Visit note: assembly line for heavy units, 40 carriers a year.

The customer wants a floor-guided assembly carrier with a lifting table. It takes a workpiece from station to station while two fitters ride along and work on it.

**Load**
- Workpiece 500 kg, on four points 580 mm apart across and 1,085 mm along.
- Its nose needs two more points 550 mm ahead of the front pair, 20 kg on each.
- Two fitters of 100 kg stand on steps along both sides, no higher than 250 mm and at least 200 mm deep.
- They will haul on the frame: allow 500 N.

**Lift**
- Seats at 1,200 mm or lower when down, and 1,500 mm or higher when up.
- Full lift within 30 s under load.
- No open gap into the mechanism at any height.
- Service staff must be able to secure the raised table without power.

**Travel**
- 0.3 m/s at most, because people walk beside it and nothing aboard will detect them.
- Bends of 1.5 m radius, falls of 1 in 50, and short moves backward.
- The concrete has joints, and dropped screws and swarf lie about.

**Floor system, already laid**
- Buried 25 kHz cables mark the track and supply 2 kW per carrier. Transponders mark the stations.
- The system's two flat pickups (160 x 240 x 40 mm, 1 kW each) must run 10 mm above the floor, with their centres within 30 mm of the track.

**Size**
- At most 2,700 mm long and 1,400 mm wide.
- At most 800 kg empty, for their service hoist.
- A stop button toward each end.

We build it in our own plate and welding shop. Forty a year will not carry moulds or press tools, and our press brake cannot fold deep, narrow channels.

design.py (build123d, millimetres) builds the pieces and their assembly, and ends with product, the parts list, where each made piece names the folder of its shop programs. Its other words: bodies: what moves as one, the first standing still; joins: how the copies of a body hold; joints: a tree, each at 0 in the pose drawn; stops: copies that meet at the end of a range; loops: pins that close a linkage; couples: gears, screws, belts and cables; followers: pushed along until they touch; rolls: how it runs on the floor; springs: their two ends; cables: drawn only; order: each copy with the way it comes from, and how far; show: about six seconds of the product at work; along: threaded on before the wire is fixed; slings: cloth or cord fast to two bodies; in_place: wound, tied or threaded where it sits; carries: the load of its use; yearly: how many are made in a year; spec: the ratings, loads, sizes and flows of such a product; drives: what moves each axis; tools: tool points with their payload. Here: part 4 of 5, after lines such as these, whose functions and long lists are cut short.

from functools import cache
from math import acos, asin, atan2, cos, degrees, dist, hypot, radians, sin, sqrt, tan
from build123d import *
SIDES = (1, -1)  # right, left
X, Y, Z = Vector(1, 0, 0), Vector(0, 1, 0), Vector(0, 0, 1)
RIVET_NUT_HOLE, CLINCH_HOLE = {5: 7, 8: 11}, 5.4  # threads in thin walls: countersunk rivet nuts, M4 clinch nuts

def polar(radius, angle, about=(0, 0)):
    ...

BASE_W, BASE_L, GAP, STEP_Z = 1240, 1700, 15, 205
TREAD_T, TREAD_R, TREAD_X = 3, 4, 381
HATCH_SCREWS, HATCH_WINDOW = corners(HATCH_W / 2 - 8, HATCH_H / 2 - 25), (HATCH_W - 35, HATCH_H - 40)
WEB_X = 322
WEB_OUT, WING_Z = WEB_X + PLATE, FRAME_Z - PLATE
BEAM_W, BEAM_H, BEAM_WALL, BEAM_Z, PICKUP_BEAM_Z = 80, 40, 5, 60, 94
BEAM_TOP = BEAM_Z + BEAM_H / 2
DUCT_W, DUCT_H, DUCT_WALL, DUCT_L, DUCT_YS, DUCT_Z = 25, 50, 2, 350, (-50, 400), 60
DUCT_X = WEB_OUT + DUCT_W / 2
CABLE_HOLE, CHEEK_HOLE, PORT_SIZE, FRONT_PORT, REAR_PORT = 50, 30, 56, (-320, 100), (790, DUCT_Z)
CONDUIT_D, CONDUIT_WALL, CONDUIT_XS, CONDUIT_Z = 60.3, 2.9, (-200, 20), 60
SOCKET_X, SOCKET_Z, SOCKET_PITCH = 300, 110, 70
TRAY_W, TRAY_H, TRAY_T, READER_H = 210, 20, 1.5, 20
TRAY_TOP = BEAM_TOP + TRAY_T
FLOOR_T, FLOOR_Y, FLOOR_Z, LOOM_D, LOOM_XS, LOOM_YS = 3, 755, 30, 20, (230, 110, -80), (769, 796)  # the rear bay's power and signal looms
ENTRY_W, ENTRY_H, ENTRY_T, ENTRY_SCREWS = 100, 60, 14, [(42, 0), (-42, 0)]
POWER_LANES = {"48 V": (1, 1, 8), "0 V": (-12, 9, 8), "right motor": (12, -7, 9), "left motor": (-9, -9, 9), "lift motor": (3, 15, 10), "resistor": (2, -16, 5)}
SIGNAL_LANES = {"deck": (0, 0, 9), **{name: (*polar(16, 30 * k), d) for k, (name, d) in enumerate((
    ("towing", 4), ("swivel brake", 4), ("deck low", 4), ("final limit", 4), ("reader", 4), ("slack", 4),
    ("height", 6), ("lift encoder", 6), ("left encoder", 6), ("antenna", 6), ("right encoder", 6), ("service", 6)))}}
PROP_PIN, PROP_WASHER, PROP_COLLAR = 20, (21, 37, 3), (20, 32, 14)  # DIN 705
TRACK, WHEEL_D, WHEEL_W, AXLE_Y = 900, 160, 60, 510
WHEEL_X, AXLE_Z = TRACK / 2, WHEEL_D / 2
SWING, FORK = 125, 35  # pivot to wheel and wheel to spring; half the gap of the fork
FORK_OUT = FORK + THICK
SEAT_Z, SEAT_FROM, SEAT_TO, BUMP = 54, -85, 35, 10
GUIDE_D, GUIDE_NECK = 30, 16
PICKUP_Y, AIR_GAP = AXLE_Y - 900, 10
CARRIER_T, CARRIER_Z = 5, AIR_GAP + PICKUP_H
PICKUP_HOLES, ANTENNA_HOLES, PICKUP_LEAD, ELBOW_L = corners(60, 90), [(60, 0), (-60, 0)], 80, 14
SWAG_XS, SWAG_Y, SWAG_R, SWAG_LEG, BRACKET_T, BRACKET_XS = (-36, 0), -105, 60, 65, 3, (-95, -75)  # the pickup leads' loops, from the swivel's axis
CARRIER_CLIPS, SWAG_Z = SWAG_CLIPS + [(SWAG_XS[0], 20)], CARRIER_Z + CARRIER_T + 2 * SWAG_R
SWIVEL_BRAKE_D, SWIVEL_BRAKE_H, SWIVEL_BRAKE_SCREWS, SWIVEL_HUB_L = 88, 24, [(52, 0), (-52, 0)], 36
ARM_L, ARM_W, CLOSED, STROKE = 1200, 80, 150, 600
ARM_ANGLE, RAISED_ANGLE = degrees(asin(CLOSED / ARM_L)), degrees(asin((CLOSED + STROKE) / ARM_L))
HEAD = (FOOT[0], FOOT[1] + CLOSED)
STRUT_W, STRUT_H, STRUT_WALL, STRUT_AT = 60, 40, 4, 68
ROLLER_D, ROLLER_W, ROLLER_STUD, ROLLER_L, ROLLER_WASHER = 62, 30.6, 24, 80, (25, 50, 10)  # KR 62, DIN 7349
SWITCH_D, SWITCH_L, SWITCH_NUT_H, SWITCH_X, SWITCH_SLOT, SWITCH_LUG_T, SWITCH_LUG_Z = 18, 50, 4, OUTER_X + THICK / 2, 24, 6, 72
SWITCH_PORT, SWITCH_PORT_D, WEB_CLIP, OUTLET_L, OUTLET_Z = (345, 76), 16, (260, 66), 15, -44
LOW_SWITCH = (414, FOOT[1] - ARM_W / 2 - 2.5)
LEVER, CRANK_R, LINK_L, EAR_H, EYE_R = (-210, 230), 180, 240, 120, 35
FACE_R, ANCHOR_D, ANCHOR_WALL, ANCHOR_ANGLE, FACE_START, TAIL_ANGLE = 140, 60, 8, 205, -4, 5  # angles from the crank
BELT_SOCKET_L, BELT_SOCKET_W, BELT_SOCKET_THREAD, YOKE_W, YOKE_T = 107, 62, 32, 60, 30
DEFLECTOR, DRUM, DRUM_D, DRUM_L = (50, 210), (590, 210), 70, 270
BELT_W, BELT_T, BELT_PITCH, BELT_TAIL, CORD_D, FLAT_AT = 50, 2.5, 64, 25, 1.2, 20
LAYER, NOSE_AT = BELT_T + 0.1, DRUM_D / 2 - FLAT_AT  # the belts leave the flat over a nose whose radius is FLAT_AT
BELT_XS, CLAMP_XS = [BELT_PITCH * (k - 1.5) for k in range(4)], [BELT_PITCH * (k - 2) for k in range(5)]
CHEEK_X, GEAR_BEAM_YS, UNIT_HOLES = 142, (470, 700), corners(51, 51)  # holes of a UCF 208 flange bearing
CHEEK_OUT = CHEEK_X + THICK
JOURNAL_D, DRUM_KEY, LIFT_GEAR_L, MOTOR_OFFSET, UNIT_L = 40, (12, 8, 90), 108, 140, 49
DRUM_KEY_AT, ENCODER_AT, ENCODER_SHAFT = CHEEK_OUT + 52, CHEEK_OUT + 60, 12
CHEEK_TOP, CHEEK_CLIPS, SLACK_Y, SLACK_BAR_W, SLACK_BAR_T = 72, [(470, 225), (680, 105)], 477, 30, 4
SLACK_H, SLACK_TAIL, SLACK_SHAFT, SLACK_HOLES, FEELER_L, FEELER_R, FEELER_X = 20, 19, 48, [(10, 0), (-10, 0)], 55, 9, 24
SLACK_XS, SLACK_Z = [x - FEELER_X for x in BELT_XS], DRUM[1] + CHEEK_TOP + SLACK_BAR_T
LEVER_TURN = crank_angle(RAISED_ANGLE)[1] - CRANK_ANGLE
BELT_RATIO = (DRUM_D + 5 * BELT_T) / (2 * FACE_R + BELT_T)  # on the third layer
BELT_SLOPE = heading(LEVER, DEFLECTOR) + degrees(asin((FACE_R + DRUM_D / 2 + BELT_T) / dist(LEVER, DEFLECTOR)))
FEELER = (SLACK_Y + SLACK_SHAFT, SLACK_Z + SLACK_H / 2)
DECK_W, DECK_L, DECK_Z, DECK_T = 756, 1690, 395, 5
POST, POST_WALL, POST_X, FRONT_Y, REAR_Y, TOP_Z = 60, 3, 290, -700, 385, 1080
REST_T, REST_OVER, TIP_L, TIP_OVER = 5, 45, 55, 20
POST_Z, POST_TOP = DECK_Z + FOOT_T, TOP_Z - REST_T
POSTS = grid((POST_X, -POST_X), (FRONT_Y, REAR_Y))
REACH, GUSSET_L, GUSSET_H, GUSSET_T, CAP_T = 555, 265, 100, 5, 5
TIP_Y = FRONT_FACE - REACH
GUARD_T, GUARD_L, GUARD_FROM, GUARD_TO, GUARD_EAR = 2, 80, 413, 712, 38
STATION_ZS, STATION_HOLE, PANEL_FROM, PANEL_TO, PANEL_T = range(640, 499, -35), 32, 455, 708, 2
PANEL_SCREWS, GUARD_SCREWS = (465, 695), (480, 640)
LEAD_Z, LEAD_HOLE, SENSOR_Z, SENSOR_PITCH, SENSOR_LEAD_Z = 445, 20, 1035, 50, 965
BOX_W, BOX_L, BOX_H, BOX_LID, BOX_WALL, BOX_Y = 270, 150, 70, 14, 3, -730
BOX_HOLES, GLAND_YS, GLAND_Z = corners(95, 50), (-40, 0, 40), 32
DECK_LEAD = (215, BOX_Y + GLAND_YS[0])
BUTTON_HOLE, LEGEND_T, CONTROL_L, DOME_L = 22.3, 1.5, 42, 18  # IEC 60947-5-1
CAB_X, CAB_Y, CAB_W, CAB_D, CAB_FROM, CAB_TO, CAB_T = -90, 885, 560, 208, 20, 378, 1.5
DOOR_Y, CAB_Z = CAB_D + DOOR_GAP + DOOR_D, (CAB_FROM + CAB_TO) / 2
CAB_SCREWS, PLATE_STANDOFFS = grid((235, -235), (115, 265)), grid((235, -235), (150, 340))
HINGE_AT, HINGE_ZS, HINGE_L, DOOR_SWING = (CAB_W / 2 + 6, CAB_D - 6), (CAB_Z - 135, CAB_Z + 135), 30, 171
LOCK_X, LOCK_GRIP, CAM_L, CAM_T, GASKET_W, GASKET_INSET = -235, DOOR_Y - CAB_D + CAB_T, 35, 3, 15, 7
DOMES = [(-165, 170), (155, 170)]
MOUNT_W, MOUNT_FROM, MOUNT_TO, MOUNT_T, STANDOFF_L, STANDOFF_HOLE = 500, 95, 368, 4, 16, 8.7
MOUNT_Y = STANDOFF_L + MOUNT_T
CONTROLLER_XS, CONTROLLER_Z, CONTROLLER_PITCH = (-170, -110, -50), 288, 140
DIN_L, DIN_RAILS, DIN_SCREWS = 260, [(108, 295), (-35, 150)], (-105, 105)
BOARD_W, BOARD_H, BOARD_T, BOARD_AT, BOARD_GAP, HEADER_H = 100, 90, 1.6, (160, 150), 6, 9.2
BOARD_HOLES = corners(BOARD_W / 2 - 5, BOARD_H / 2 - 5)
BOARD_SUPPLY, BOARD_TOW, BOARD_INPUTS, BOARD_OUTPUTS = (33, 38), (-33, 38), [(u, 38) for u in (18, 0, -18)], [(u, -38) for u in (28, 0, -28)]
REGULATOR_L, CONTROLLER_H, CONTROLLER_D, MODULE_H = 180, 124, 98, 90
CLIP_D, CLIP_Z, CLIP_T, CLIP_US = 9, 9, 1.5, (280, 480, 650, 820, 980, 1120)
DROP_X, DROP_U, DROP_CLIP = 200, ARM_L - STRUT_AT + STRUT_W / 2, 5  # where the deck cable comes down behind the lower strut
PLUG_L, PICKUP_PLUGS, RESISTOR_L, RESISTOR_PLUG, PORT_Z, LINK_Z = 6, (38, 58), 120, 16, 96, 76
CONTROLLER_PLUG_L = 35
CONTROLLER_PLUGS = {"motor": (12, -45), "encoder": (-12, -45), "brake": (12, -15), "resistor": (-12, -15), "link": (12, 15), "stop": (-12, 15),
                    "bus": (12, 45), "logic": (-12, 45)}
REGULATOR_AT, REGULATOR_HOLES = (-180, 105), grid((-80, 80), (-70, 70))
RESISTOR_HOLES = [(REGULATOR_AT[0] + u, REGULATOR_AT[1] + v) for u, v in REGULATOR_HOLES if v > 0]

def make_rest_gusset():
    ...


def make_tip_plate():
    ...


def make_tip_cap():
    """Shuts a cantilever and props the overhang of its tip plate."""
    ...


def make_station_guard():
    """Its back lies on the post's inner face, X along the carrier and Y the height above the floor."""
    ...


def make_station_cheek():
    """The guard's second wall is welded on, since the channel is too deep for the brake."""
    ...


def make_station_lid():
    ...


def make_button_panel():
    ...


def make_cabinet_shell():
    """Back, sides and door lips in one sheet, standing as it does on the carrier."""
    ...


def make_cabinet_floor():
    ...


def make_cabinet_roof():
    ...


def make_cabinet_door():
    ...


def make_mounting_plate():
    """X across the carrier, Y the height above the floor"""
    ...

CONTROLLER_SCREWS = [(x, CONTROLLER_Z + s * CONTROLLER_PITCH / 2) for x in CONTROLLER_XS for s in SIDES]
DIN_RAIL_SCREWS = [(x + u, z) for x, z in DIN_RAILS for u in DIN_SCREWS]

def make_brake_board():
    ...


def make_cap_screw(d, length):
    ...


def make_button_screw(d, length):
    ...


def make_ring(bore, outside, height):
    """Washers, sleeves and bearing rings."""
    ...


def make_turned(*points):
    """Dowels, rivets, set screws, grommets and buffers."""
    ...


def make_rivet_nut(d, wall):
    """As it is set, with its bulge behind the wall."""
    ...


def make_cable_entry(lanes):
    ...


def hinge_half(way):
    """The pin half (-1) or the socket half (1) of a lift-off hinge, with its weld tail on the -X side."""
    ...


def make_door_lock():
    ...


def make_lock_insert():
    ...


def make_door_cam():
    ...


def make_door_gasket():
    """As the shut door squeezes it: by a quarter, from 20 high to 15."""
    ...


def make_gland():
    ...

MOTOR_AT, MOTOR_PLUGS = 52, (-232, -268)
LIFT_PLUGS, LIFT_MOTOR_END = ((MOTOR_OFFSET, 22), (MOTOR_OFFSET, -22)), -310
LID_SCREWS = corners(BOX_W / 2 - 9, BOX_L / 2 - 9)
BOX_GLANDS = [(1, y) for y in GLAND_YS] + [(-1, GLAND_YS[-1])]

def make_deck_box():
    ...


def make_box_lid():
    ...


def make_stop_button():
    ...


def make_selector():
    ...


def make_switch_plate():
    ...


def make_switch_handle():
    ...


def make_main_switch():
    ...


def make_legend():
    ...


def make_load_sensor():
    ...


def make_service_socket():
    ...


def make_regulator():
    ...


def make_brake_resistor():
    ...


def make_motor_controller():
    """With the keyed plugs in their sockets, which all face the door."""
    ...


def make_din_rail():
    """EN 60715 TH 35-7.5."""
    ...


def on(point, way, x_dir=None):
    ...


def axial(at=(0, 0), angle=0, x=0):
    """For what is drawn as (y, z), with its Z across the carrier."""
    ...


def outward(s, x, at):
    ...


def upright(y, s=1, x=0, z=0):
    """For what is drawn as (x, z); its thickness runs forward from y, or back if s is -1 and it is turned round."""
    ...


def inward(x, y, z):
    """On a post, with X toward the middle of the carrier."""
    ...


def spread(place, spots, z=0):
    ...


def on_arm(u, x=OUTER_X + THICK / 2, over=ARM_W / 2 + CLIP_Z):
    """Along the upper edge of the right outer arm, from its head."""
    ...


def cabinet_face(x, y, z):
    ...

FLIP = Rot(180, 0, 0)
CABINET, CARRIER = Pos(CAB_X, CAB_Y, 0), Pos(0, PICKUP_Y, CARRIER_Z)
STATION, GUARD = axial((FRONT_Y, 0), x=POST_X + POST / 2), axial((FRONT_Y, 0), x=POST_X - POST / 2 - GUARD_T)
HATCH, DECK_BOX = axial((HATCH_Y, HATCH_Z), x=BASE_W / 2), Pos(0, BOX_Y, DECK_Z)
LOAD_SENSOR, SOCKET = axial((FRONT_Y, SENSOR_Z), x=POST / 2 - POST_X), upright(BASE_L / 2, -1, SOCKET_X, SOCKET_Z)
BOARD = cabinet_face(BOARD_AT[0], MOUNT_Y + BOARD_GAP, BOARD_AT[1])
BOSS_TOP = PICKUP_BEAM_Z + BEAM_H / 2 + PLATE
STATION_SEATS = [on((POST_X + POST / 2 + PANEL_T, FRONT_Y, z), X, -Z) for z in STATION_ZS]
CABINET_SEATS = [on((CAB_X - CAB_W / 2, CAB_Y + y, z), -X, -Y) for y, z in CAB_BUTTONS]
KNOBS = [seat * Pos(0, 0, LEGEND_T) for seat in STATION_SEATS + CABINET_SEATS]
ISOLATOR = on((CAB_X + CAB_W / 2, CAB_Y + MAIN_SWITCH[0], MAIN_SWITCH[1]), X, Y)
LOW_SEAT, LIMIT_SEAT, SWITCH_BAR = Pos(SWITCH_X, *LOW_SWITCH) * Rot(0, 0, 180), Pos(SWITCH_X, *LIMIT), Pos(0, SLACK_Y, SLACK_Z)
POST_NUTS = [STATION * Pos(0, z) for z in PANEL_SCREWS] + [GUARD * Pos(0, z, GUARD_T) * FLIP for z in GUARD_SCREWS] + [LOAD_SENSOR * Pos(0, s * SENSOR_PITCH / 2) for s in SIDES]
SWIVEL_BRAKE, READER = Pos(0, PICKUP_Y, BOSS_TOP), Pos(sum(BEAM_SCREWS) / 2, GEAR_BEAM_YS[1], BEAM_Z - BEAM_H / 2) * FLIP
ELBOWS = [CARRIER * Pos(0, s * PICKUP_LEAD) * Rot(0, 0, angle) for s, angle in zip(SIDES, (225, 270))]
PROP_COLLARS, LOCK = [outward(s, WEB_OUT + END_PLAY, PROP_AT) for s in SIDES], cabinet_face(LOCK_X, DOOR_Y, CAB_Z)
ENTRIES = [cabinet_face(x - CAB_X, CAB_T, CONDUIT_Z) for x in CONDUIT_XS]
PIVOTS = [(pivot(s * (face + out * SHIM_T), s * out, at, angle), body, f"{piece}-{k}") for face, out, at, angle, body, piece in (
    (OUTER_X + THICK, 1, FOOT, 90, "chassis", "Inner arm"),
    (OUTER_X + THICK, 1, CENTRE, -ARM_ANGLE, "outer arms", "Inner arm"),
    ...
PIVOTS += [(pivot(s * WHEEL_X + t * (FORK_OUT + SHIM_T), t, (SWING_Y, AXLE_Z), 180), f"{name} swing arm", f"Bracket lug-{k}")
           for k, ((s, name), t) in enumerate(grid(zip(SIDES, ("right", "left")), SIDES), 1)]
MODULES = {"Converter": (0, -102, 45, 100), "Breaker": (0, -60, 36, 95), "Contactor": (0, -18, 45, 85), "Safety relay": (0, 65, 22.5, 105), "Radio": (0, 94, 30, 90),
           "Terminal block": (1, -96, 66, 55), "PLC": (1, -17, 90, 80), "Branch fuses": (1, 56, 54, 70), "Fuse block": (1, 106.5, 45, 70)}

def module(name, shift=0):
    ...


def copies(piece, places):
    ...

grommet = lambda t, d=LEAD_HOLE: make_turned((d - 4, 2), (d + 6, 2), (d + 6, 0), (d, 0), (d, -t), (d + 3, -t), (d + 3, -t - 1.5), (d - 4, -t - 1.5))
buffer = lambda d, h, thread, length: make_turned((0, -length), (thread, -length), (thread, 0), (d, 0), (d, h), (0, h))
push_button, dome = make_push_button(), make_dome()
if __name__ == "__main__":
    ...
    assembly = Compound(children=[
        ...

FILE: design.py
        *copies(make_rest_gusset(), [inward(x, y + 21, POST_TOP) * upright(GUSSET_T / 2, x=POST / 2) for x, y in POSTS]),  # Rest gusset
        *copies(make_tip_plate(), [inward(s * POST_X, TIP_Y + TIP_L / 2, POST_TOP) for s in SIDES]),  # Tip plate
        *copies(make_tip_cap(), [inward(s * POST_X, TIP_Y - CAP_T / 2, POST_TOP - POST / 2) * upright(CAP_T / 2) for s in SIDES]),  # Tip cap
        *copies(make_rivet_nut(5, POST_WALL), POST_NUTS),  # Post nut
        GUARD * make_station_guard(),  # Station guard-1
        GUARD * on((GUARD_L - POST / 2, 0, 0), X, Y) * make_station_cheek(),  # Station cheek-1
        Pos(POST_X, FRONT_Y, GUARD_TO - GUARD_T) * make_station_lid(),  # Station lid-1
        *copies(make_button_screw(5, 16), [GUARD * Pos(0, z, 0) * FLIP for z in GUARD_SCREWS]),  # Guard screw
        STATION * make_button_panel(),  # Button panel-1
        *copies(make_button_screw(5, 16), [STATION * Pos(0, z, PANEL_T) for z in PANEL_SCREWS]),  # Panel screw
        LOAD_SENSOR * make_load_sensor(),  # Load sensor-1
        *copies(make_cap_screw(5, 25), [LOAD_SENSOR * Pos(0, s * SENSOR_PITCH / 2, 12) for s in SIDES]),  # Sensor screw
        *copies(grommet(POST_WALL), [axial((FRONT_Y, z), x=POST / 2 - POST_X) for z in (LEAD_Z, SENSOR_LEAD_Z)]),  # Post grommet
        *copies(grommet(DECK_T), [Pos(*DECK_LEAD, DECK_Z), GUARD * Pos(0, LEAD_Z, 0) * FLIP]),  # Deck grommet
        DECK_BOX * make_deck_box(),  # Deck box-1
        DECK_BOX * Pos(0, 0, BOX_H - BOX_LID) * make_box_lid(),  # Box lid-1
        *copies(make_cap_screw(5, 8), spread(DECK_BOX, BOX_HOLES, BOX_WALL)),  # Box screw
        *copies(make_cap_screw(4, 20), spread(DECK_BOX, LID_SCREWS, BOX_H - 4)),  # Lid screw
        *copies(make_gland(), [DECK_BOX * outward(s, BOX_W / 2, (y, GLAND_Z)) for s, y in BOX_GLANDS]),  # Gland
        DECK_BOX * outward(-1, BOX_W / 2, (GLAND_YS[0], GLAND_Z)) * buffer(22, 3, 16, 8),  # Blanking plug-1

        CABINET * make_cabinet_shell(),  # Cabinet shell-1
        CABINET * Pos(0, 0, CAB_FROM) * make_cabinet_floor(),  # Cabinet floor-1
        CABINET * Pos(0, 0, CAB_TO - CAB_T) * make_cabinet_roof(),  # Cabinet roof-1
        CABINET * upright(DOOR_Y, z=CAB_Z) * make_cabinet_door(),  # Cabinet door-1
        cabinet_face(0, CAB_D, CAB_Z) * make_door_gasket(),  # Door gasket-1
        *copies(hinge_half(-1), [CABINET * Pos(*HINGE_AT, z) for z in HINGE_ZS]),  # Hinge pin
        *copies(hinge_half(1), [CABINET * Pos(*HINGE_AT, z) for z in HINGE_ZS]),  # Hinge socket
        LOCK * make_door_lock(),  # Door lock-1
        LOCK * make_lock_insert(),  # Lock insert-1
        LOCK * Pos(0, 0, -LOCK_GRIP - CAM_T) * make_door_cam(),  # Door cam-1
        LOCK * Pos(0, 0, -LOCK_GRIP - CAM_T) * FLIP * make_button_screw(5, 8),  # Cam screw-1
        *copies(make_turned((4, -0.9), (CLINCH_HOLE, -0.9), (CLINCH_HOLE, 0), (7.9, 0), (7.9, 2), (4, 2)),
                [spot * FLIP for spot in spread(HATCH, HATCH_SCREWS, -TREAD_T) + [nut for entry in ENTRIES for nut in spread(entry, ENTRY_SCREWS, -CAB_T)]]),  # Clinch nut
        ENTRIES[0] * make_cable_entry(POWER_LANES),  # Power entry-1
        ENTRIES[1] * make_cable_entry(SIGNAL_LANES),  # Signal entry-1
        *copies(make_cap_screw(4, 20), [spot for entry in ENTRIES for spot in spread(entry, ENTRY_SCREWS, ENTRY_T)]),  # Entry screw
        *copies(make_cap_screw(8, 10), [cabinet_face(x, CAB_T, z) for x, z in CAB_SCREWS]),  # Cabinet screw
        *copies(make_ring(6, STANDOFF_HOLE, STANDOFF_L), [cabinet_face(x, 0, z) for x, z in PLATE_STANDOFFS]),  # Plate standoff
        CABINET * upright(MOUNT_Y) * make_mounting_plate(),  # Mounting plate-1
        *copies(make_cap_screw(6, 12), [cabinet_face(x, MOUNT_Y, z) for x, z in PLATE_STANDOFFS]),  # Plate screw
        *copies(make_motor_controller(), [cabinet_face(x, MOUNT_Y, CONTROLLER_Z) for x in CONTROLLER_XS]),  # Motor controller
        *copies(make_din_rail(), [cabinet_face(x, MOUNT_Y, z) for x, z in DIN_RAILS]),  # DIN rail
        *copies(make_button_screw(4, 8), [cabinet_face(x, MOUNT_Y + t, z) for spots, t in ((CONTROLLER_SCREWS, 3), (DIN_RAIL_SCREWS, 1)) for x, z in spots]),  # Mounting screw
        module("Converter"),  # Converter-1
        module("Breaker"),  # Breaker-1
        *[module("Contactor", shift) for shift in (0, 47)],  # Contactor
        module("Safety relay"),  # Safety relay-1
        module("Radio"),  # Radio-1
        module("Fuse block"),  # Fuse block-1
        module("Branch fuses"),  # Branch fuses-1
        module("Terminal block"),  # Terminal block-1
        module("PLC"),  # PLC-1
        BOARD * make_brake_board(),  # Brake board-1
        *copies(make_ring(3.2, 6, BOARD_GAP), spread(BOARD, BOARD_HOLES, -BOARD_GAP)),  # Board spacer
        *copies(make_cap_screw(3, 12), spread(BOARD, BOARD_HOLES, BOARD_T)),  # Board screw
        *copies(make_legend(), STATION_SEATS + CABINET_SEATS),  # Legend plate
        *copies(make_stop_button(), [KNOBS[0], KNOBS[9]]),  # Stop button
        KNOBS[1] * push_button,  # Lit button-1
        *copies(push_button, KNOBS[2:5] + [KNOBS[7]]),  # Push button
        *copies(make_selector(), KNOBS[5:7]),  # Selector switch
        KNOBS[8] * push_button,  # Start button-1
        ISOLATOR * make_switch_plate(),  # Main switch plate-1
        ISOLATOR * make_switch_handle(),  # Main switch handle-1
        ISOLATOR * Pos(0, 0, -CAB_T) * FLIP * make_main_switch(),  # Main switch-1
        CABINET * Pos(*DOMES[0], CAB_TO) * dome,  # Signal lamp-1
        CABINET * Pos(*DOMES[1], CAB_TO) * dome,  # Radio aerial-1
        *copies(make_ring(22, 30, 5), [seat * Pos(0, 0, -t) * FLIP
                                       for seats, t in ((STATION_SEATS, PANEL_T), (CABINET_SEATS + spread(CABINET, DOMES, CAB_TO) + [LOCK], CAB_T)) for seat in seats]),  # Ring nut
        SOCKET * make_service_socket(),  # Service socket-1
        *copies(make_cap_screw(4, 10), [SOCKET * Pos(0, s * SOCKET_PITCH / 2, 4) for s in SIDES]),  # Socket screw
        outward(-1, WEB_OUT, REGULATOR_AT) * make_regulator(),  # Regulator-1
        outward(1, WEB_OUT, (REGULATOR_AT[0], RESISTOR_HOLES[0][1])) * make_brake_resistor(),  # Brake resistor-1
        *copies(make_cap_screw(6, 10), spread(outward(-1, WEB_OUT + 3, REGULATOR_AT), REGULATOR_HOLES) + [outward(1, WEB_OUT + 3, at) for at in RESISTOR_HOLES]),  # Unit screw
    ])


# The product

GREY, YELLOW, ZINC = "#c3c9d4 paint", "#f2b418 paint", "zinc steel"
S235, S355, DC01, C45, ALLOY, ALU = "mild steel S235", "structural steel S355", "steel DC01", "steel C45", "alloy steel 42CrMo4", "aluminium 5052-H32"
GALVANISED, FREE_CUTTING, SPRING_STEEL, NYLON, RUBBER = "galvanised steel DX51D", "free-cutting steel 11SMnPb30", "spring steel", "PA12", "rubber NBR"
ALU_BAR, ACETAL = "aluminium 6061-T6", "acetal (POM)"
UP, DOWN, RIGHT, LEFT, BACK, FRONT = [0, 0, 1], [0, 0, -1], [1, 0, 0], [-1, 0, 0], [0, 1, 0], [0, -1, 0]


def made(material, finish, *names):
    return {name: {"folder": name.lower().replace(" ", "_"), "material": material, "finish": finish} for name in names}


def standard(designation, *names):
    return {name: {"bought": designation} for name in names}


def bought(name, designation, finish, grams, material="steel", *threads):
    return {name: {"bought": designation, "finish": finish, "material": material, "grams": grams, **({"threads": list(threads)} if threads else {})}}


def thread(male, d, pitch, z0, z1, at=(0, 0)):
    return {"male": male, "d": d, "pitch": pitch, "from": [*at, z0], "to": [*at, z1]}


def rivet_nut(name, d, wall, grams):
    nut = bought(name, f"blind rivet nut M{d}, countersunk", ZINC, grams, "steel", thread(False, d, {5: 0.8, 8: 1.25}[d], -wall - 2, -wall - 3 - d))
    return {name: {**nut[name], "set": True}}


def cross_thread(d, pitch, x0, x1, z, y=0):
    return {"male": False, "d": d, "pitch": pitch, "from": [x0, y, z], "to": [x1, y, z]}


def n(piece, last, first=1):
    """The names of a run of copies."""
    return [f"{piece}-{k}" for k in range(first, last + 1)]


def nth(piece, k, count=1):
    """The k-th set of count copies."""
    return n(piece, k * count, (k - 1) * count + 1)


def ones(*pieces, k=1):
    return [f"{piece}-{k}" for piece in pieces]


def joined(how, firsts, seconds):
    return [[a, b, how] for a in firsts for b in seconds]


def paired(how, firsts, seconds):
    return [[a, b, how] for a, b in zip(firsts, seconds)]


def put(names, way=None, travel=60):
    return {"put": [names] if isinstance(names, str) else names, **({"from": list(way), "travel": travel} if way else {})}


def sides(piece, count, travel, way=1):
    """Copies that go in from the right and from the left, or with way -1 from the middle."""
    return [put(nth(piece, k, count), [s * way, 0, 0], travel) for k, s in enumerate(SIDES, 1)]


def group(name, *steps):
    return {"group": name, "steps": list(steps)}


def pin_way(k):
    return [round(PIVOTS[k - 1][0].z_axis.direction.X), 0, 0]


def press_bushes(*numbers):
    return [put(f"Pivot bush-{k}", pin_way(k), 30) for k in numbers]


def fit_pins(*numbers):
    """The gap at each pivot is gauged, and the pin goes in with its shim on it."""
    return [step for k in numbers for step in (group(f"pin {k}", put(f"Pivot pin-{k}"), put(f"Shim-{k}", [-v for v in pin_way(k)], 50)),
                                               put(f"@pin {k}", pin_way(k), 50), put(nth("Pin screw", k, 3), pin_way(k), 25))]


def pins_of(body):
    return [name for k, (_, holder, _) in enumerate(PIVOTS, 1) if holder == body for name in ones("Pivot pin", "Shim", k=k) + nth("Pin screw", k, 3)]


def bushes_of(piece):
    return [f"Pivot bush-{k}" for k, (_, _, holder) in enumerate(PIVOTS, 1) if holder.startswith(piece)]


def hinge(name, base, moves, at, axis=RIGHT, **more):
    return {"name": name, "type": "hinge", "on": base, "moves": moves, "at": list(at), "axis": axis, **more}


def drive_unit(k, s, side):
    """The steps that build one drive unit on the bench and bolt it under its wing plate; the spring bolt draws the spring up."""
    out, inside, outer, inner = [s, 0, 0], [-s, 0, 0], 2 * k - 1, 2 * k
    pins = (11 + 2 * k, 12 + 2 * k)
    return [
        group(f"{side} fork", put(f"Spring seat-{k}"), put(f"Swing plate-{outer}", out), put(f"Swing plate-{inner}", inside)),
        group(f"{side} bracket", put(f"Bracket plate-{k}"), put(nth("Bracket lug", k, 2), DOWN), *press_bushes(*pins)),
        group(f"{side} axle", put(f"Wheel shaft-{k}"), put(ones("Wheel bearing inner ring", "Wheel bearing outer ring", k=inner), out, 220),
              put(f"Wheel spacer-{inner}", out, 200), put(f"Wheel key-{outer}", [0, 0, s], 20)),
        group(f"{side} gearmotor", put(ones("Travel gearmotor", "Travel output", k=k)), put(nth("Torque bush", k, 4), inside, 20)),
        group(f"{side} drive", put(f"@{side} fork"), put(ones("Wheel core", "Wheel tyre", k=k), DOWN, 200), put(f"@{side} axle", inside, 230),
              put(f"Wheel spacer-{outer}", out, 130), put(ones("Wheel bearing inner ring", "Wheel bearing outer ring", k=outer), out, 120),
              put(f"Wheel key-{inner}", [0, 0, s], 20), put(f"@{side} gearmotor", out, 110), put(nth("Gearmotor screw", k, 4), out, 100),
              put(f"End washer-{k + 2}", out, 10), put(f"End bolt-{k}", out, 30), put(f"@{side} bracket", UP, 120), *fit_pins(*pins),
              put(f"Scraper-{k}", DOWN), put(nth("Scraper screw", k, 2), DOWN, 20)),
        put(nth("Bracket dowel", k, 2), DOWN, 30), put(f"Spring post-{k}", DOWN, 200), put(f"Post screw-{k}", UP, 30), put(f"Wheel spring-{k}", DOWN, 200),
        put(f"@{side} drive", DOWN, 220), put(nth("Bracket screw", k, 4), DOWN, 200), put(f"End washer-{k}", DOWN), put(f"Spring bolt-{k}", DOWN)]


def led(names, *path):
    return {"put": names, "path": [list(move) for move in path]}


NAMED_SIDES = [(1, 1, "right"), (2, -1, "left")]
POST_NAMES = ["Station post-1", "Rear post-1", "Sensor post-1", "Rear post-2"]
WINGS, END_PLATES, WEBS = ["Right wing plate-1", "Left wing plate-1"], ["Front plate-1", "Rear plate-1"], n("Side web", 2)
KNOB_NAMES = ["Stop button-1", "Lit button-1", *n("Push button", 3), *n("Selector switch", 2), "Push button-4", "Start button-1", "Stop button-2"]
ARM_TURN, WINDING_TURN = RAISED_ANGLE - ARM_ANGLE, LEVER_TURN / BELT_RATIO
SWING_TURN = degrees(asin(BUMP / (2 * SWING + GUIDE_D / 2)))
STEM, STEM_SEAT = thread(True, 22, 1.5, 0, -13), thread(False, 22, 1.5, 0, 12)
TRAVEL_UNIT = "right-angle servo gearmotor 48 V 400 W 3000 rpm, gearbox 50:1, with 24 V brake and encoder"
LIFT_UNIT = "parallel-shaft servo gearmotor 48 V 750 W 1500 rpm, gearbox 180:1, with 24 V brake and encoder"
HANDLE_UNIT, LOCK_UNIT = "lockable rotary handle with shaft and detent", "quarter-turn lock with square key, grip 18"
LIMIT_UNIT = "limit switch M18x1 with sprung roller plunger, two positive-opening contacts 24 V 3 A"
SLACK_UNIT = "limit switch with sprung roller lever and two cable entries, 24 V 3 A"
SWIVEL_UNIT = "electromagnetic brake 24 V 11 W 7.5 N m, free without current, with hub 30"
CASTER_UNIT, WHEEL_UNIT, ROLLER_UNIT = "swivel caster 125 x 40, polyurethane, 550 kg", "keyed drive wheel 160 x 60, polyurethane on iron", "track roller KR 62 PP"


# Cables

def cable(d, finish, *corners):
    """Runs from corner to corner, with a bend of 3.5 d at each; a body's name stands before the corners that it carries."""
    body, points, through = "chassis", [], []
    for corner in corners:
        if isinstance(corner, str):
            body = corner
        else:
            points.append((body, Vector(corner)))
    ways = [(b - a).normalized() for (_, a), (_, b) in zip(points, points[1:])]
    for (body, at), come, go in zip(points, ways[:1] + ways, ways + ways[-1:]):
        half = radians(come.get_angle(go) / 2)
        reach, crown = 3.5 * d * tan(half), at + (go - come) * 3.5 * d * tan(half / 2) / (2 * cos(half))
        for spot, way in ((at - come * reach, come), (crown, (come + go).normalized()), (at + go * reach, go)):
            if not through or (spot - Vector(through[-1][1])).dot(way) > 1:
                through.append([body, [round(v, 2) for v in spot], [round(v, 4) for v in way]])
    return {"d": d, "finish": finish, "through": through}


def terminal(name, along=0, row=-1, out=26):
    """On the lower (-1) or upper (1) face of a device on the rails."""
    rail, place = MODULES[name][:2]
    return Vector(CAB_X + DIN_RAILS[rail][0] + place + along, CAB_Y + MOUNT_Y + out, DIN_RAILS[rail][1] + row * MODULE_H / 2)


def socket(k, name):
    u, v = CONTROLLER_PLUGS[name]
    return Vector(CAB_X + CONTROLLER_XS[k - 1] - u, CAB_Y + MOUNT_Y + CONTROLLER_D + CONTROLLER_PLUG_L, CONTROLLER_Z + v)


def pad(at):
    return (BOARD * Pos(*at, BOARD_T + HEADER_H)).position


def up_to(a, b):
    """From a conduit along the cabinet's floor, and up to the terminal at b."""
    return [(a.X, b.Y, a.Z), (b.X, b.Y, a.Z if abs(b.X - a.X) > 100 else b.Z - 20), b]


def behind_door(a, b):
    """From a out to the free room behind the door, across it, and back into the plug at b."""
    return [(a.X, DOOR_ROOM, a.Z), (b.X, DOOR_ROOM, b.Z), b]


def lead(name, finish, corners, onward, end):
    """Follows its corners to the rear bay, turns into its lane of a conduit, is gripped by the entry behind it and goes on to its end."""
    signal = name in SIGNAL_LANES
    u, v, d = (POWER_LANES, SIGNAL_LANES)[signal][name]
    turn = Vector(CONDUIT_XS[signal] + u, corners[-1][1], CONDUIT_Z + v)
    return cable(d, finish, *corners, turn, *onward(turn, end))


def from_duct(s, lane, y):
    """Down the rear duct of a side, and in through the port behind it."""
    x, z = s * DUCT_X + lane[0], DUCT_Z + lane[1]
    return [(x, DUCT_YS[1] - 15, z), (x, y, z), (s * 300, y, z)]

def in_loom(k, seat, first, last):
    """Along the bay's floor, through the ties of the power (1) or signal (2) loom."""
    return [(x, LOOM_YS[k - 1] + seat[0], FLOOR_Z + CLIP_Z + (LOOM_D - CLIP_D) / 2 + seat[1]) for x in (first, last)]


def right_loom(*seat):
    return in_loom(2, seat, LOOM_XS[0] + 20, LOOM_XS[1] - 25)


def left_loom(*seat):
    return in_loom(2, seat, LOOM_XS[2] - 30, LOOM_XS[2] + 25)


def power_loom(*seat):
    return in_loom(1, seat, LOOM_XS[0] + 15, LOOM_XS[2] - 30)


def swag(x):
    """A pickup lead's free loop from its tie on the carrier to its tie on the bracket. 300 mm of lead span 120 mm, and 151 at full swivel."""
    low, centre = CARRIER_Z + CARRIER_T + CLIP_Z, PICKUP_Y + SWAG_Y - SWAG_LEG
    return [(x, PICKUP_Y + SWAG_Y - 15, low), "chassis", *[(x, *polar(SWAG_R / cos(radians(22.5)), 247.5 - 45 * k, (centre, low + SWAG_R))) for k in range(4)],
            (x, PICKUP_Y + SWAG_Y + 30, SWAG_Z + CLIP_Z)]


def through_web(u, up):
    """From a lift switch out through the side web's grommet, into the right rear duct."""
    return [(WEB_X - CLIP_Z, SWITCH_PORT[0], SWITCH_PORT[1] + up), (DUCT_X + u, SWITCH_PORT[0], SWITCH_PORT[1] + up), *from_duct(1, (u, 19), 798 + u)]


def wire(d, finish, a, b, level):
    """Between two terminals in the cabinet, across at this height."""
    return cable(d, finish, a, (a.X, a.Y, level), (b.X, b.Y, level), b)


def patch(d, finish, a, b, rise=0):
    """To a plug: from another, or from a terminal that the lead leaves by this rise."""
    turn = a + Z * rise
    return cable(d, finish, *([a, turn] if rise else [a]), *behind_door(turn, b))


BLACK, ORANGE, GREEN, PALE, RED, BLUE, VIOLET = "black rubber", "#e0701c plastic", "#3f8f4a plastic", "grey plastic", "#b3261e plastic", "#24479c plastic", "#6b3f8f plastic"
PLUG_X, PORT_Y, HEAD_ROOM, AISLE, CELLAR, DOOR_ROOM = WHEEL_X + FORK_OUT - 12, FRONT_PORT[0], 368, 204, 75, CAB_Y + 192
LIFT_PLUG_X, LIFT_PLUG_Y, CHEEK_LEAD = CHEEK_OUT + LIFT_MOTOR_END, DRUM[0] + MOTOR_OFFSET, -CHEEK_OUT - CLIP_Z
ELBOW_ENDS = [(elbow * Pos(ELBOW_L, 0, CARRIER_T + CLIP_Z)).position for elbow in ELBOWS]
SLACK_ENDS = [Vector(x + u, SLACK_Y - SLACK_TAIL, FEELER[1]) for x in SLACK_XS for u in (-7, 7)]
BRAKE_Z = BOSS_TOP + SWIVEL_BRAKE_H / 2
REGULATOR_ENDS = [REGULATOR_AT[0] + s * (REGULATOR_L / 2 + PLUG_L) for s in (-1, 1)]
RESISTOR_END = Vector(WEB_OUT + RESISTOR_PLUG, REGULATOR_AT[0] + RESISTOR_L / 2 + PLUG_L, RESISTOR_HOLES[0][1])
ISOLATOR_BACK = (ISOLATOR * Pos(0, 0, -CAB_T - 28)).position
BOX_END, GLAND_AT, LOOP_Z, OVER_STRUT = BOX_W / 2 + 30, DECK_Z + GLAND_Z, TRAY_TOP + 4.6, STRUT_H / 2 + CLIP_Z

POWER_CABLES = [
    *[cable(8, BLACK, "pickup carrier", *start, *swag(x), (-135 - 6 * s, PICKUP_Y - 20 - 6 * s, SWAG_Z + CLIP_Z), (-175, PORT_Y - 6 * s, PORT_Z + 2),
            (-WEB_OUT - out, PORT_Y - 6 * s, PORT_Z), (-WEB_OUT - out, REGULATOR_ENDS[0], PORT_Z))
      for s, x, out, start in zip(SIDES, SWAG_XS, PICKUP_PLUGS[::-1], ([ELBOW_ENDS[0], (SWAG_XS[0], PICKUP_Y + PICKUP_LEAD + SWAG_XS[0], ELBOW_ENDS[0].Z)], [ELBOW_ENDS[1]]))],
    lead("48 V", RED, [(-DUCT_X - 4.5, REGULATOR_ENDS[1], LINK_Z), *from_duct(-1, (-4.5, LINK_Z - DUCT_Z), 790)], up_to, ISOLATOR_BACK + (0, 12, -28)),
    lead("0 V", BLUE, [(-DUCT_X + 4.5, REGULATOR_ENDS[1], LINK_Z), *from_duct(-1, (4.5, LINK_Z - DUCT_Z), 800)], up_to, terminal("Terminal block", 9)),
    *[lead(f"{side} motor", ORANGE, [f"{side} swing arm", (s * PLUG_X, AXLE_Y + MOTOR_PLUGS[0], AXLE_Z), "chassis", (s * 378, AXLE_Y + MOTOR_PLUGS[0], 70), (s * 374, 330, DUCT_Z),
                                     *from_duct(s, (0, 0), 785), *loom], behind_door, socket(4 - k, "motor")) for (k, s, side), loom in zip(NAMED_SIDES, (power_loom(3, -4), []))],
    lead("lift motor", ORANGE, [(LIFT_PLUG_X, LIFT_PLUG_Y, DRUM[1] - 22), (CONDUIT_XS[0] + 3, LIFT_PLUG_Y, DRUM[1] - 22), (CONDUIT_XS[0] + 3, 785, 125)], behind_door, socket(1, "motor")),
    lead("resistor", BLACK, [RESISTOR_END, RESISTOR_END + Y * 34, (DUCT_X + 5, RESISTOR_END.Y + 34, DUCT_Z + 10), *from_duct(1, (5, 10), 775), *power_loom(-5, -4)],
         behind_door, socket(2, "resistor")),
]
SIGNAL_CABLES = [
    *[lead(f"{side} encoder", GREEN, [f"{side} swing arm", (s * PLUG_X, AXLE_Y + MOTOR_PLUGS[1], AXLE_Z), "chassis", (s * 364, AXLE_Y + MOTOR_PLUGS[1], 60), (s * 362, 320, DUCT_Z - 15),
                                      *from_duct(s, (5 * s, -15), 800), *loom], behind_door, socket(4 - k, "encoder"))
      for (k, s, side), loom in zip(NAMED_SIDES, (right_loom(0, -6), [*[(x, LOOM_YS[1], FLOOR_Z + 3.2) for x in (-260, -150)], *left_loom(0, -6)]))],
    lead("lift encoder", GREEN, [(LIFT_PLUG_X, LIFT_PLUG_Y, DRUM[1] + 22), (-180, LIFT_PLUG_Y, DRUM[1] + 22), (-180, 790, 150), (-145, 790, 42), *left_loom(-6, -3)],
         behind_door, socket(1, "encoder")),
    lead("height", PALE, [(-ENCODER_AT - 28, DRUM[0] + 42, DRUM[1]), (-ENCODER_AT - 28, 770, DRUM[1]), (-ENCODER_AT - 28, 810, 130), (-170, 810, 105), (-145, 803, 42),
                          *left_loom(6, -3)], up_to, terminal("PLC", -30)),
    lead("antenna", PALE, ["pickup carrier", (0, PICKUP_Y, CARRIER_Z - 8), (0, PICKUP_Y, 186), "chassis", (120, PICKUP_Y + 10, 186), (185, PORT_Y, PORT_Z), (DUCT_X + 3, PORT_Y, PORT_Z),
                           (DUCT_X - 5, -100, DUCT_Z - 15), *from_duct(1, (-5, -15), 792), *right_loom(-6, -3)], up_to, terminal("PLC", -15, out=36)),
    lead("deck low", BLACK, [(LOW_SEAT * Pos(0, OUTLET_L, OUTLET_Z)).position, (SWITCH_X, SWITCH_PORT[0], LOW_SWITCH[1] + OUTLET_Z), *through_web(-3, -2.2), *right_loom(-1.5, 1)],
         up_to, terminal("PLC", 10, out=46)),
    lead("final limit", BLACK, [(LIMIT_SEAT * Pos(0, OUTLET_L, OUTLET_Z)).position, (LIMIT_SEAT * Pos(0, OUTLET_L + 20, OUTLET_Z)).position,
                                *[(WEB_X - CLIP_Z, WEB_CLIP[0] + v, WEB_CLIP[1]) for v in (-15, 25)], *through_web(3, 2.2), *right_loom(3, 2)], up_to, terminal("Safety relay", 5, out=62)),
    # The four slack switches are in series, and the last one's return comes back in the same leads
    *[cable(4, BLACK, a, a - Y * 18, b - Y * 18, b) for a, b in zip(SLACK_ENDS[1::2], SLACK_ENDS[2::2])],
    lead("slack", BLACK, [SLACK_ENDS[0], SLACK_ENDS[0] - Y * 18, (CHEEK_LEAD, SLACK_ENDS[0].Y - 18, FEELER[1]), (CHEEK_LEAD, CHEEK_CLIPS[0][0], 260),
                          *[(CHEEK_LEAD, y, CHEEK_CLIPS[1][1]) for y in (CHEEK_CLIPS[0][0], 750)], (-135, 794, 47), *left_loom(-1.5, 1)], behind_door, socket(1, "stop") - Z * 4),
    lead("swivel brake", BLACK, [*[(*polar(r, 35, (0, PICKUP_Y)), BRAKE_Z) for r in (SWIVEL_BRAKE_D / 2, 75)], (150, PORT_Y - 6, PORT_Z + 8), (DUCT_X + 3, PORT_Y - 6, PORT_Z + 8),
                                 (DUCT_X - 7, -100, DUCT_Z + 10), *from_duct(1, (-7, 10), 790), *right_loom(-6, 3)], up_to, terminal("PLC", -24, out=50)),
    lead("reader", BLACK, [*[(READER * Pos(0, v, READER_H / 2)).position for v in (-30, -46)], (55, 750, 70), (30, 790, 74)], up_to, terminal("PLC", -5, out=24)),
    lead("towing", PALE, [(SOCKET_X, BASE_L / 2, SOCKET_Z + 6), (SOCKET_X, 820, SOCKET_Z + 6), (275, 805, 49), *right_loom(7, 3)], behind_door, pad(BOARD_TOW)),
    lead("service", PALE, [(SOCKET_X, BASE_L / 2, SOCKET_Z), (SOCKET_X, 820, SOCKET_Z), (285, 805, 42), *right_loom(6, -3)], up_to, terminal("PLC", 30, out=18)),
    # The deck cable: a loop that rolls in its tray, up behind the lower strut, along the right outer arm and through the head's axis.
    # It crosses the inner arm's plane only between two ties near each end, where the closed arms leave it 45 mm at the least
    cable(9, PALE, terminal("Terminal block", 20, out=32), (terminal("Terminal block", 20).X, CAB_Y + MOUNT_Y + 32, CONDUIT_Z), (CONDUIT_XS[1], CAB_Y + MOUNT_Y + 32, CONDUIT_Z),
          (CONDUIT_XS[1], 800, CONDUIT_Z), (CONDUIT_XS[1], 750, BEAM_TOP + CLIP_Z), (CONDUIT_XS[1], 520, TRAY_TOP + CLIP_Z), (CONDUIT_XS[1], 440, TRAY_TOP + CLIP_Z),
          (CONDUIT_XS[1], 380, LOOP_Z), (CONDUIT_XS[1], 200, LOOP_Z), (190, 200, LOOP_Z), (195, 300, LOOP_Z),
          "outer arms", *[on_arm(DROP_U + CLIP_Z, DROP_X, over) for over in (-ARM_W / 2, ARM_W / 2 + CLIP_Z)], on_arm(DROP_U + CLIP_Z), on_arm(230), on_arm(170, 245),
          on_arm(115, DECK_LEAD[0], OVER_STRUT), on_arm(40, DECK_LEAD[0], OVER_STRUT), "deck", (*DECK_LEAD, HEAD[1] + 31), (*DECK_LEAD, GLAND_AT), (20, DECK_LEAD[1], GLAND_AT)),
    *[cable(d, PALE, "deck", (20, y, GLAND_AT), (BOX_END, y, GLAND_AT), (BOX_END + 55, FRONT_Y + v, LEAD_Z), (up[0][0], FRONT_Y + v, LEAD_Z), *up)
      for d, y, v, up in ((6, BOX_Y, -3, [(POST_X, FRONT_Y - 3, STATION_ZS[-1] - 10)]),
                          (4, BOX_Y + GLAND_YS[2], 3.5, [(POST_X - 4, FRONT_Y + 18, LEAD_Z + 40), (POST_X - 4, FRONT_Y + 18, STATION_ZS[0] - 20),
                                                         (POST_X - 4, FRONT_Y + 9, STATION_ZS[0] - 4)]))],
    *[cable(5, PALE, "deck", (POST_X, FRONT_Y, low + 10), (POST_X, FRONT_Y, high - 10)) for high, low in zip(STATION_ZS[1:], STATION_ZS[2:])],
    cable(5, BLACK, "deck", (-20, BOX_Y + GLAND_YS[2], GLAND_AT), (-BOX_END - 10, BOX_Y + GLAND_YS[2], GLAND_AT), (-BOX_END - 60, FRONT_Y, LEAD_Z), (-POST_X, FRONT_Y, LEAD_Z),
          (-POST_X, FRONT_Y, SENSOR_LEAD_Z), (-240, FRONT_Y, SENSOR_LEAD_Z), (-240, FRONT_Y, SENSOR_Z - 35)),
]
CABINET_WIRES = [  # red and blue are single cores; the others hold several, with their own 0 V
    wire(8, RED, ISOLATOR_BACK + (0, -12, -28), terminal("Fuse block", 9, out=40), CELLAR),
    cable(8, RED, terminal("Fuse block", 9, 1, 40), terminal("Contactor", -9.5, out=40)),
    wire(8, RED, terminal("Contactor", -10, 1, 40), terminal("Contactor", 57, 1, 40), HEAD_ROOM),
    wire(8, RED, terminal("Contactor", 57), terminal("Branch fuses", 0, 1), AISLE + 18),
    *[patch(5, RED, terminal("Branch fuses", 18 * (k - 2), out=45), socket(k, "link") + Z * 3, -20) for k in (1, 2, 3)],
    *[patch(5, BLUE, terminal("Terminal block", 9 * k - 36, 1, 30), socket(k, "link") - Z * 3, 20) for k in (1, 2, 3)],
    *[patch(d, finish, socket(k + 1, name), socket(k, name)) for k in (1, 2) for d, finish, name in ((4, PALE, "logic"), (3.5, VIOLET, "bus"), (4, PALE, "stop"))],
    patch(4, PALE, terminal("Breaker", -9, out=70), socket(3, "logic"), -16),
    patch(3.5, VIOLET, terminal("PLC", 35, 1, 58), socket(3, "bus"), 16),
    patch(4, PALE, terminal("Safety relay", -5, out=82), socket(3, "stop"), -16),
    patch(3, PALE, terminal("Terminal block", 29, 1, 34), socket(1, "stop") + Z * 4, 16),
    wire(3, RED, terminal("Fuse block", -13, 1, 45), terminal("Converter", -12, out=45), AISLE + 8),
    wire(3, BLUE, terminal("Terminal block", 0, 1, 14), terminal("Converter", -12, out=14), AISLE + 2),
    wire(4, PALE, terminal("Converter", 12, 1, 70), terminal("Breaker", 0, 1, 70), HEAD_ROOM),
    *[wire(4, PALE, terminal("Breaker", channel, out=out), terminal(name, along, row, out), AISLE + 18)
      for channel, name, along, row, out in ((-9, "PLC", 10, 1, 14), (9, "Safety relay", 0, -1, 70), (9, "Safety relay", 5, -1, 8), (9, "Radio", 0, -1, 55), (-9, "Terminal block", 16, 1, 34))],
    wire(4, PALE, terminal("Terminal block", 8, 1, 22), terminal("PLC", -35, 1, 22), AISLE + 6),
    wire(4, PALE, terminal("Terminal block", 24, 1, 30), terminal("Safety relay", 0, out=30), AISLE + 10),
    wire(4, GREEN, terminal("PLC", 25, 1, 50), terminal("Radio", 0, out=48), AISLE + 14),
    *[wire(3, PALE, terminal("Safety relay", 0, 1, out), terminal("Contactor", along, 1, out), HEAD_ROOM) for along, out in ((10, 18), (40, 60))],
    patch(3, PALE, terminal("Safety relay", 5, out=14), pad(BOARD_SUPPLY), -16),
    *[patch(4, PALE, socket(k, "brake"), pad(at)) for k, at in enumerate(BOARD_INPUTS, 1)],
    *[patch(3, BLACK, pad(at), socket(k, "motor") + Z * 5) for k, at in enumerate(BOARD_OUTPUTS, 1)],
    *[cable(3, PALE, back, back + X * (12 + 4 * k), (back.X + 12 + 4 * k, back.Y, AISLE + 3), (end.X, end.Y, AISLE + 3), end)
      for k, (back, end) in enumerate(zip([(knob * Pos(0, 0, -CONTROL_L)).position for knob in KNOBS[5:]],
                                          [terminal("PLC", -30, 1, 50), terminal("Safety relay", 0, out=58), terminal("PLC", -10, 1, 50)]
                                          + [terminal("Safety relay", u, out=50) for u in (-5, 5)]))],
    wire(3, PALE, Vector(CAB_X + DOMES[0][0], CAB_Y + DOMES[0][1], CAB_TO - DOME_L), terminal("PLC", 0, 1, 60), AISLE + 2),
    cable(4, BLACK, (CAB_X + DOMES[1][0], CAB_Y + DOMES[1][1], CAB_TO - DOME_L), (CAB_X + DOMES[1][0], CAB_Y + DOMES[1][1], DIN_RAILS[0][1]), terminal("Radio", 0, 0, 115),
          terminal("Radio", 0, 0, 90)),
]
BELT_CORDS = [cable(CORD_D, "steel", "winding shaft", (x, DRUM[0], DRUM[1] + (DRUM_D + BELT_T) / 2 + LAYER), "chassis", (x, DEFLECTOR[0], DEFLECTOR[1] + (DRUM_D + BELT_T) / 2),
                    *[(x, *polar((DRUM_D + BELT_T) / 2, 90 + BELT_SLOPE * k / 3, DEFLECTOR)) for k in (1, 2, 3)],
                    "lever", (x, *polar(FACE_R + BELT_T / 2, 270 + BELT_SLOPE, LEVER))) for x in BELT_XS]

product = {
    "name": "Floor-guided assembly carrier with lift table",
    "yearly": 40,
    "pieces": {
        **made(S235, GREY, "Side web", "Front plate", "Rear plate", "Right wing plate", "Left wing plate", "Rib", "Spring rib", "Top sill", "End ledge",
               "Pickup boss", "Caster pad", "Drive pad", "Eye pad", "Rest block", "Prop lug", "Switch lug", "Bay floor", "Cabinet brace", "Cabinet bar", "Conduit", "Cable duct",
               "Bracket plate", "Bracket lug", "Swing plate", "Spring seat", "Deck web", "Deck sole", "Prop seat", "Deck flange", "Deck tube", "Deck plate", "Deck lug", "Deck cover", "Post foot",
               "Station post", "Sensor post", "Rear post", "Long rail", "Cross rail", "Cantilever", "Gusset", "Rest plate", "Rest gusset", "Tip plate"),
        **made(S355, GREY, "Cross beam", "Pickup beam", "Sill", "Foot block", "Lever cheek", "Gear cheek", "Head block"),
        **made(S355, YELLOW, "Inner arm", "Outer arm", "Lever plate", "Lever face", "Anchor bar", "Belt yoke", "Link"),
        **made(S235, YELLOW, "Inner strut", "Outer strut", "Link tie", "Side strip", "End strip", "Scraper", "Service prop"),
        **made(DC01, YELLOW, "Side rim", "End rim"),
        **made(DC01, GREY, "Station guard", "Station cheek", "Station lid", "Cabinet shell", "Cabinet floor", "Cabinet roof", "Cabinet door"),
        **made(DC01, "#b4ae92 paint", "Button panel"),
        **made(GALVANISED, ZINC, "Mounting plate", "Cable tray", "Switch bar", "Loop bracket"),
        **made(S235, ZINC, "Idler arm", "Shim", "Rail shim"),
        **made(ALU_BAR, "aluminium", "Winding flange", "Roller flange"),
        **made(ACETAL, "white plastic", "Guide ring"),
        **made(ALU, "aluminium", "Right tread", "Left tread", "Number plate", "Pickup carrier"),
        **made(C45, "blackened steel", "Wheel shaft", "Winding shaft", "Roller axle", "Swivel pin", "Guide rail"),
        **made(ALLOY, "blackened steel", "Pivot pin"),
        **made(FREE_CUTTING, ZINC, "Wheel spacer", "Spring post", "End washer", "Winding washer", "Prop shaft"),
        **made(S355, ZINC, "Deflection roller", "Belt clamp"),
        **made(SPRING_STEEL, "blackened steel", "Wheel spring", "Idler spring"),
        **made(NYLON, "#39444f plastic", "Hatch grille"),
        **made(RUBBER, "black rubber", "Tip cap"),
        **made("FR4", "green", "Brake board"),
        **standard("ISO7380 M6x12", "Step screw", "Skirt screw"), **standard("ISO7380 M6x16", "Cover screw"), **standard("ISO7380 M4x6", "Rim screw"),
        **standard("ISO7380 M5x16", "Guard screw", "Panel screw"), **standard("ISO7380 M4x8", "Mounting screw"), **standard("ISO7380 M4x12", "Hatch screw"),
        **standard("ISO7380 M5x8", "Tray screw", "Clip screw", "Cam screw"), **standard("ISO10642 M6x16", "Strip screw"), **standard("ISO10642 M10x25", "Post screw"),
        **standard("ISO10642 M5x12", "Carrier screw", "Deck screw"), **standard("ISO4762 M12x35", "Bracket screw"),
        **standard("ISO4762 M10x20", "Caster screw"), **standard("ISO4762 M8x25", "Gearmotor screw", "Clamp screw"), **standard("ISO4762 M8x10", "Cabinet screw"),
        **standard("ISO4762 M8x35", "Axle screw"), **standard("ISO4762 M6x20", "Pin screw"), **standard("ISO4762 M6x12", "Scraper screw", "Plate screw", "Bar screw"),
        **standard("ISO4762 M6x35", "Prop screw"), **standard("ISO4762 M6x8", "Spigot screw"), **standard("ISO4762 M5x16", "Reader screw"), **standard("ISO4762 M5x10", "Brake screw", "Loop screw"),
        **standard("ISO4762 M6x10", "Unit screw"), **standard("ISO4762 M5x25", "Sensor screw"), **standard("ISO4762 M5x8", "Box screw"), **standard("ISO4762 M4x20", "Lid screw", "Entry screw"),
        **standard("ISO4762 M4x10", "Tether screw", "Socket screw"), **standard("ISO4762 M3x12", "Board screw"), **standard("ISO4017 M10x25", "End bolt"),
        **standard("ISO4762 M10x25", "Foot bolt"), **standard("ISO4017 M14x35", "Gearbox bolt"), **standard("ISO4017 M14x50", "Bearing bolt"),
        **standard("ISO4017 M16x35", "Winding bolt"), **standard("ISO4017 M10x35", "Spring bolt"), **standard("ISO4017 M12x100", "Belt bolt"),
        **standard("ISO4032 M14", "Bearing nut"), **standard("ISO4035 M12", "Belt nut"), **standard("ISO4032 M12", "Peg nut"), **standard("STANDOFF M6x16", "Plate standoff"),
        **standard("ISO4035 M8", "Idler nut"), **standard("ISO7089 M8", "Idler washer"), **standard("ISO4035 M24x1.5", "Roller nut"), **standard("ISO7380 M5x6", "Saddle screw"),
        **standard("ISO4762 M8x30", "Rail screw"), **standard("ISO4762 M12x20", "Prop peg"), **standard("ISO4762 M4x25", "Switch screw"),
        **standard("ISO4026 M6x8", "Prop set screw"), **standard("ISO4026 M6x12", "Winding set screw"), **standard("ISO4026 M5x6", "Roller set screw"),
        **standard("ISO4026 M8x8", "Collar screw"), **standard("ISO4026 M6x6", "Bearing set screw"), **standard("ISO4026 M4x5", "Encoder set screw"),
        **standard("ISO2338 8x30", "Bracket dowel"), **standard("RIVET 4x10", "Rivet"), **standard("CLINCH M4", "Clinch nut"), **standard("GLAND M16", "Gland"),
        **standard("BEARING 6205", "Roller bearing inner ring", "Roller bearing outer ring"),
        **bought("Wheel bearing inner ring", "ball bearing 6206-2RS", "steel", 60), **bought("Wheel bearing outer ring", "ball bearing 6206-2RS", "steel", 140),
        **bought("Eye bolt", "eye bolt DIN 580 M12", ZINC, 180, "steel", thread(True, 12, 1.75, 0, -20.5)),
        **bought("Wheel key", "parallel key DIN 6885 A 8x7x50", "steel", 21), **bought("Winding key", "parallel key DIN 6885 A 12x8x90", "steel", 66),
        **bought("Idler screw", "shoulder screw ISO 7379 10x20 M8", "blackened steel", 27, "steel", thread(True, 8, 1.25, 0, -13)),
        **bought("Idler pivot", "shoulder screw ISO 7379 10x16 M8", "blackened steel", 25, "steel", thread(True, 8, 1.25, 0, -13)),
        **bought("Prop collar", "set collar DIN 705 A 20", ZINC, 52, "steel", cross_thread(6, 1, PROP_COLLAR[1] / 2, PROP_PIN / 2, PROP_COLLAR[2] / 2)),
        **bought("Prop washer", "plastic washer 21x37x3", "white plastic", 2.5, "PA6"), **bought("Brake shim", "shim ring DIN 988 30x42x0.5", "steel", 2.7),
        **bought("Swivel brake", SWIVEL_UNIT, ZINC, 550), **bought("Set collar", SWIVEL_UNIT, ZINC, 370, "steel", cross_thread(8, 1.25, 22.5, 15, SWIVEL_HUB_L - 6)),
        **bought("Torque bush", "rubber-metal bush 8x16x12, with steel inner sleeve", "black rubber", 7, "rubber"),
        **bought("Pivot bush", "dry-running collar bush 30x34x20, collar 42x2", "bronze", 42, "bronze"),
        **bought("Swivel bush", "dry-running collar bush 30x34x20, collar 42x2", "bronze", 42, "bronze"),
        **bought("Hinge pin", "weld-on lift-off hinge 10 x 60, pin half", GREY, 32), **bought("Hinge socket", "weld-on lift-off hinge 10 x 60, socket half", GREY, 23),
        **bought("Door lock", LOCK_UNIT, "chrome", 32, "zinc", thread(True, 22, 1.5, 0, -16)), **bought("Door cam", "lock cam 35, square 8", ZINC, 17),
        **bought("Lock insert", LOCK_UNIT, "chrome", 16, "zinc", thread(False, 5, 0.8, 0.2 - LOCK_GRIP - CAM_T, 9 - LOCK_GRIP)),
        **bought("Door gasket", "self-adhesive EPDM foam strip 15 x 20", "black rubber", 70, "foam"),
        **bought("Board spacer", "spacer sleeve 3.2x6x6", "white plastic", 0.2, "PA6"),
        **bought("Post grommet", "cable grommet 20x3", "black rubber", 2, "rubber"), **bought("Deck grommet", "cable grommet 20x5", "black rubber", 2, "rubber"),
        **bought("Chassis grommet", "cable grommet 50x8", "black rubber", 8, "rubber"), **bought("Web grommet", "cable grommet 16x8", "black rubber", 2, "rubber"),
        **bought("Cable clip", "screw-on saddle M5 with cable tie", "black plastic", 2, "PA6"), **bought("Loom clip", "screw-on saddle M5 with long cable tie", "black plastic", 3, "PA6"),
        **bought("Power entry", "split cable entry 100 x 60 with strain relief, for 6 cables", "black plastic", 85, "PA6"),
        **bought("Signal entry", "split cable entry 100 x 60 with strain relief, for 13 cables", "black plastic", 85, "PA6"),
        **bought("Blanking plug", "blanking plug M16", "grey plastic", 3, "PA6", thread(True, 16, 1.5, 0, -8)),
        **bought("Rest pad", "polyurethane buffer 25x20 M8", "#8a5a22 plastic", 24, "polyurethane", thread(True, 8, 1.25, 0, -16)),
        **bought("Swing buffer", "stop buffer 40x30 M8x23", "black rubber", 65, "rubber", thread(True, 8, 1.25, 0, -23)),
        **rivet_nut("Post nut", 5, POST_WALL, 2), **rivet_nut("Buffer nut", 8, BEAM_WALL, 6),
        **bought("Edge strip", "edge protection channel for 8 mm plate", "black rubber", 4, "rubber"), **bought("Cheek grommet", "cable grommet 30x20", "black rubber", 6, "rubber"),
        **bought("Roller washer", "washer DIN 7349 25x50x10", ZINC, 115),
        **bought("Bellows", "rectangular lift bellows 752 x 1686, 14 folds, 800 extended", "#12160f fabric", 8000, "fabric"),
        # 4.2 kN on each belt at rated load, a ninth of what breaks it; the cords bend round 58 of their diameters
        **bought("Lift belt", "flat lifting belt 50 x 2.5, polyurethane on 25 steel cords 1.2, 10 kN working, 40 kN breaking", "#1c1c1c fabric", 440, "fabric"),
        **bought("Belt socket", "wedge socket for flat belt 50, thread M12", ZINC, 720, "steel",
                 cross_thread(12, 1.75, BELT_SOCKET_L, BELT_SOCKET_L - BELT_SOCKET_THREAD, 0)),
        **bought("Wheel core", WHEEL_UNIT, "dark grey paint", 3100, "cast iron"), **bought("Wheel tyre", WHEEL_UNIT, "#8a5a22 plastic", 420, "polyurethane"),
        **bought("Caster plate", CASTER_UNIT, ZINC, 1100), **bought("Caster fork", CASTER_UNIT, ZINC, 1200),
        **bought("Caster wheel", CASTER_UNIT, "#8a5a22 plastic", 900, "polyurethane"),
        **bought("Idle roller", "guide roller 50 x 18, bore 10", "white plastic", 45, "PA6"),
        **bought("Roller stud", ROLLER_UNIT, "steel", 390, "steel", thread(True, 24, 1.5, ROLLER_W - ROLLER_L + 25, ROLLER_W - ROLLER_L)),
        **bought("Track roller", ROLLER_UNIT, "steel", 400),
        **bought("Travel gearmotor", TRAVEL_UNIT, "#2c3036 paint", 7800), **bought("Travel output", TRAVEL_UNIT, "steel", 450),
        **bought("Lift gearmotor", LIFT_UNIT, "#2c3036 paint", 27000, "steel", *[thread(False, 14, 2, 0, 22, at) for at in UNIT_HOLES]),
        **bought("Lift output", LIFT_UNIT, "steel", 1000),
        **bought("Flange bearing", "flange bearing UCF 208", "#2f5a8c paint", 1500, "cast iron"),
        **bought("Flange bearing ring", "flange bearing UCF 208", "steel", 370, "steel", cross_thread(6, 1, 26.5, 20, UNIT_L - 6)),
        **bought("Height encoder", "absolute multiturn encoder 58, hollow shaft 12, 24 V 1 W", "black paint", 280, "aluminium"),
        **bought("Encoder shaft", "absolute multiturn encoder 58, hollow shaft 12, 24 V 1 W", "steel", 50, "steel", cross_thread(4, 0.7, 12, 6, ENCODER_AT - CHEEK_OUT - 4)),
        **bought("Proximity switch", "inductive proximity switch M18, flush, range 8 mm, 24 V", "chrome", 60, "brass", thread(True, SWITCH_D, 1, 0, -38)),
        **bought("Limit switch", LIMIT_UNIT, "chrome", 60, "brass", thread(True, SWITCH_D, 1, 0, -38)), **bought("Limit plunger", LIMIT_UNIT, "steel", 25),
        **bought("Switch nut", "switch nut M18x1, 24 across flats", "chrome", 8, "brass", thread(False, SWITCH_D, 1, 0, SWITCH_NUT_H)),
        # A taut belt holds its lever up and its contact shut. The contact opens when the roller has sunk 8 mm, which is 0.4 mm of slack,
        # and stays open for as long as that belt is slack or broken
        **bought("Slack switch", SLACK_UNIT, "#2f5a8c paint", 90, "zinc"), **bought("Slack lever", SLACK_UNIT, ZINC, 35),
        **bought("Transponder reader", "RFID reader for floor transponders 24 V 2 W", "#2f5a8c plastic", 190, "PBT-GF30"),
        # It looks inward, at the workpiece between the rests
        **bought("Load sensor", "diffuse photoelectric switch, block form, 24 V", "#23252b plastic", 130, "PBT-GF30"),
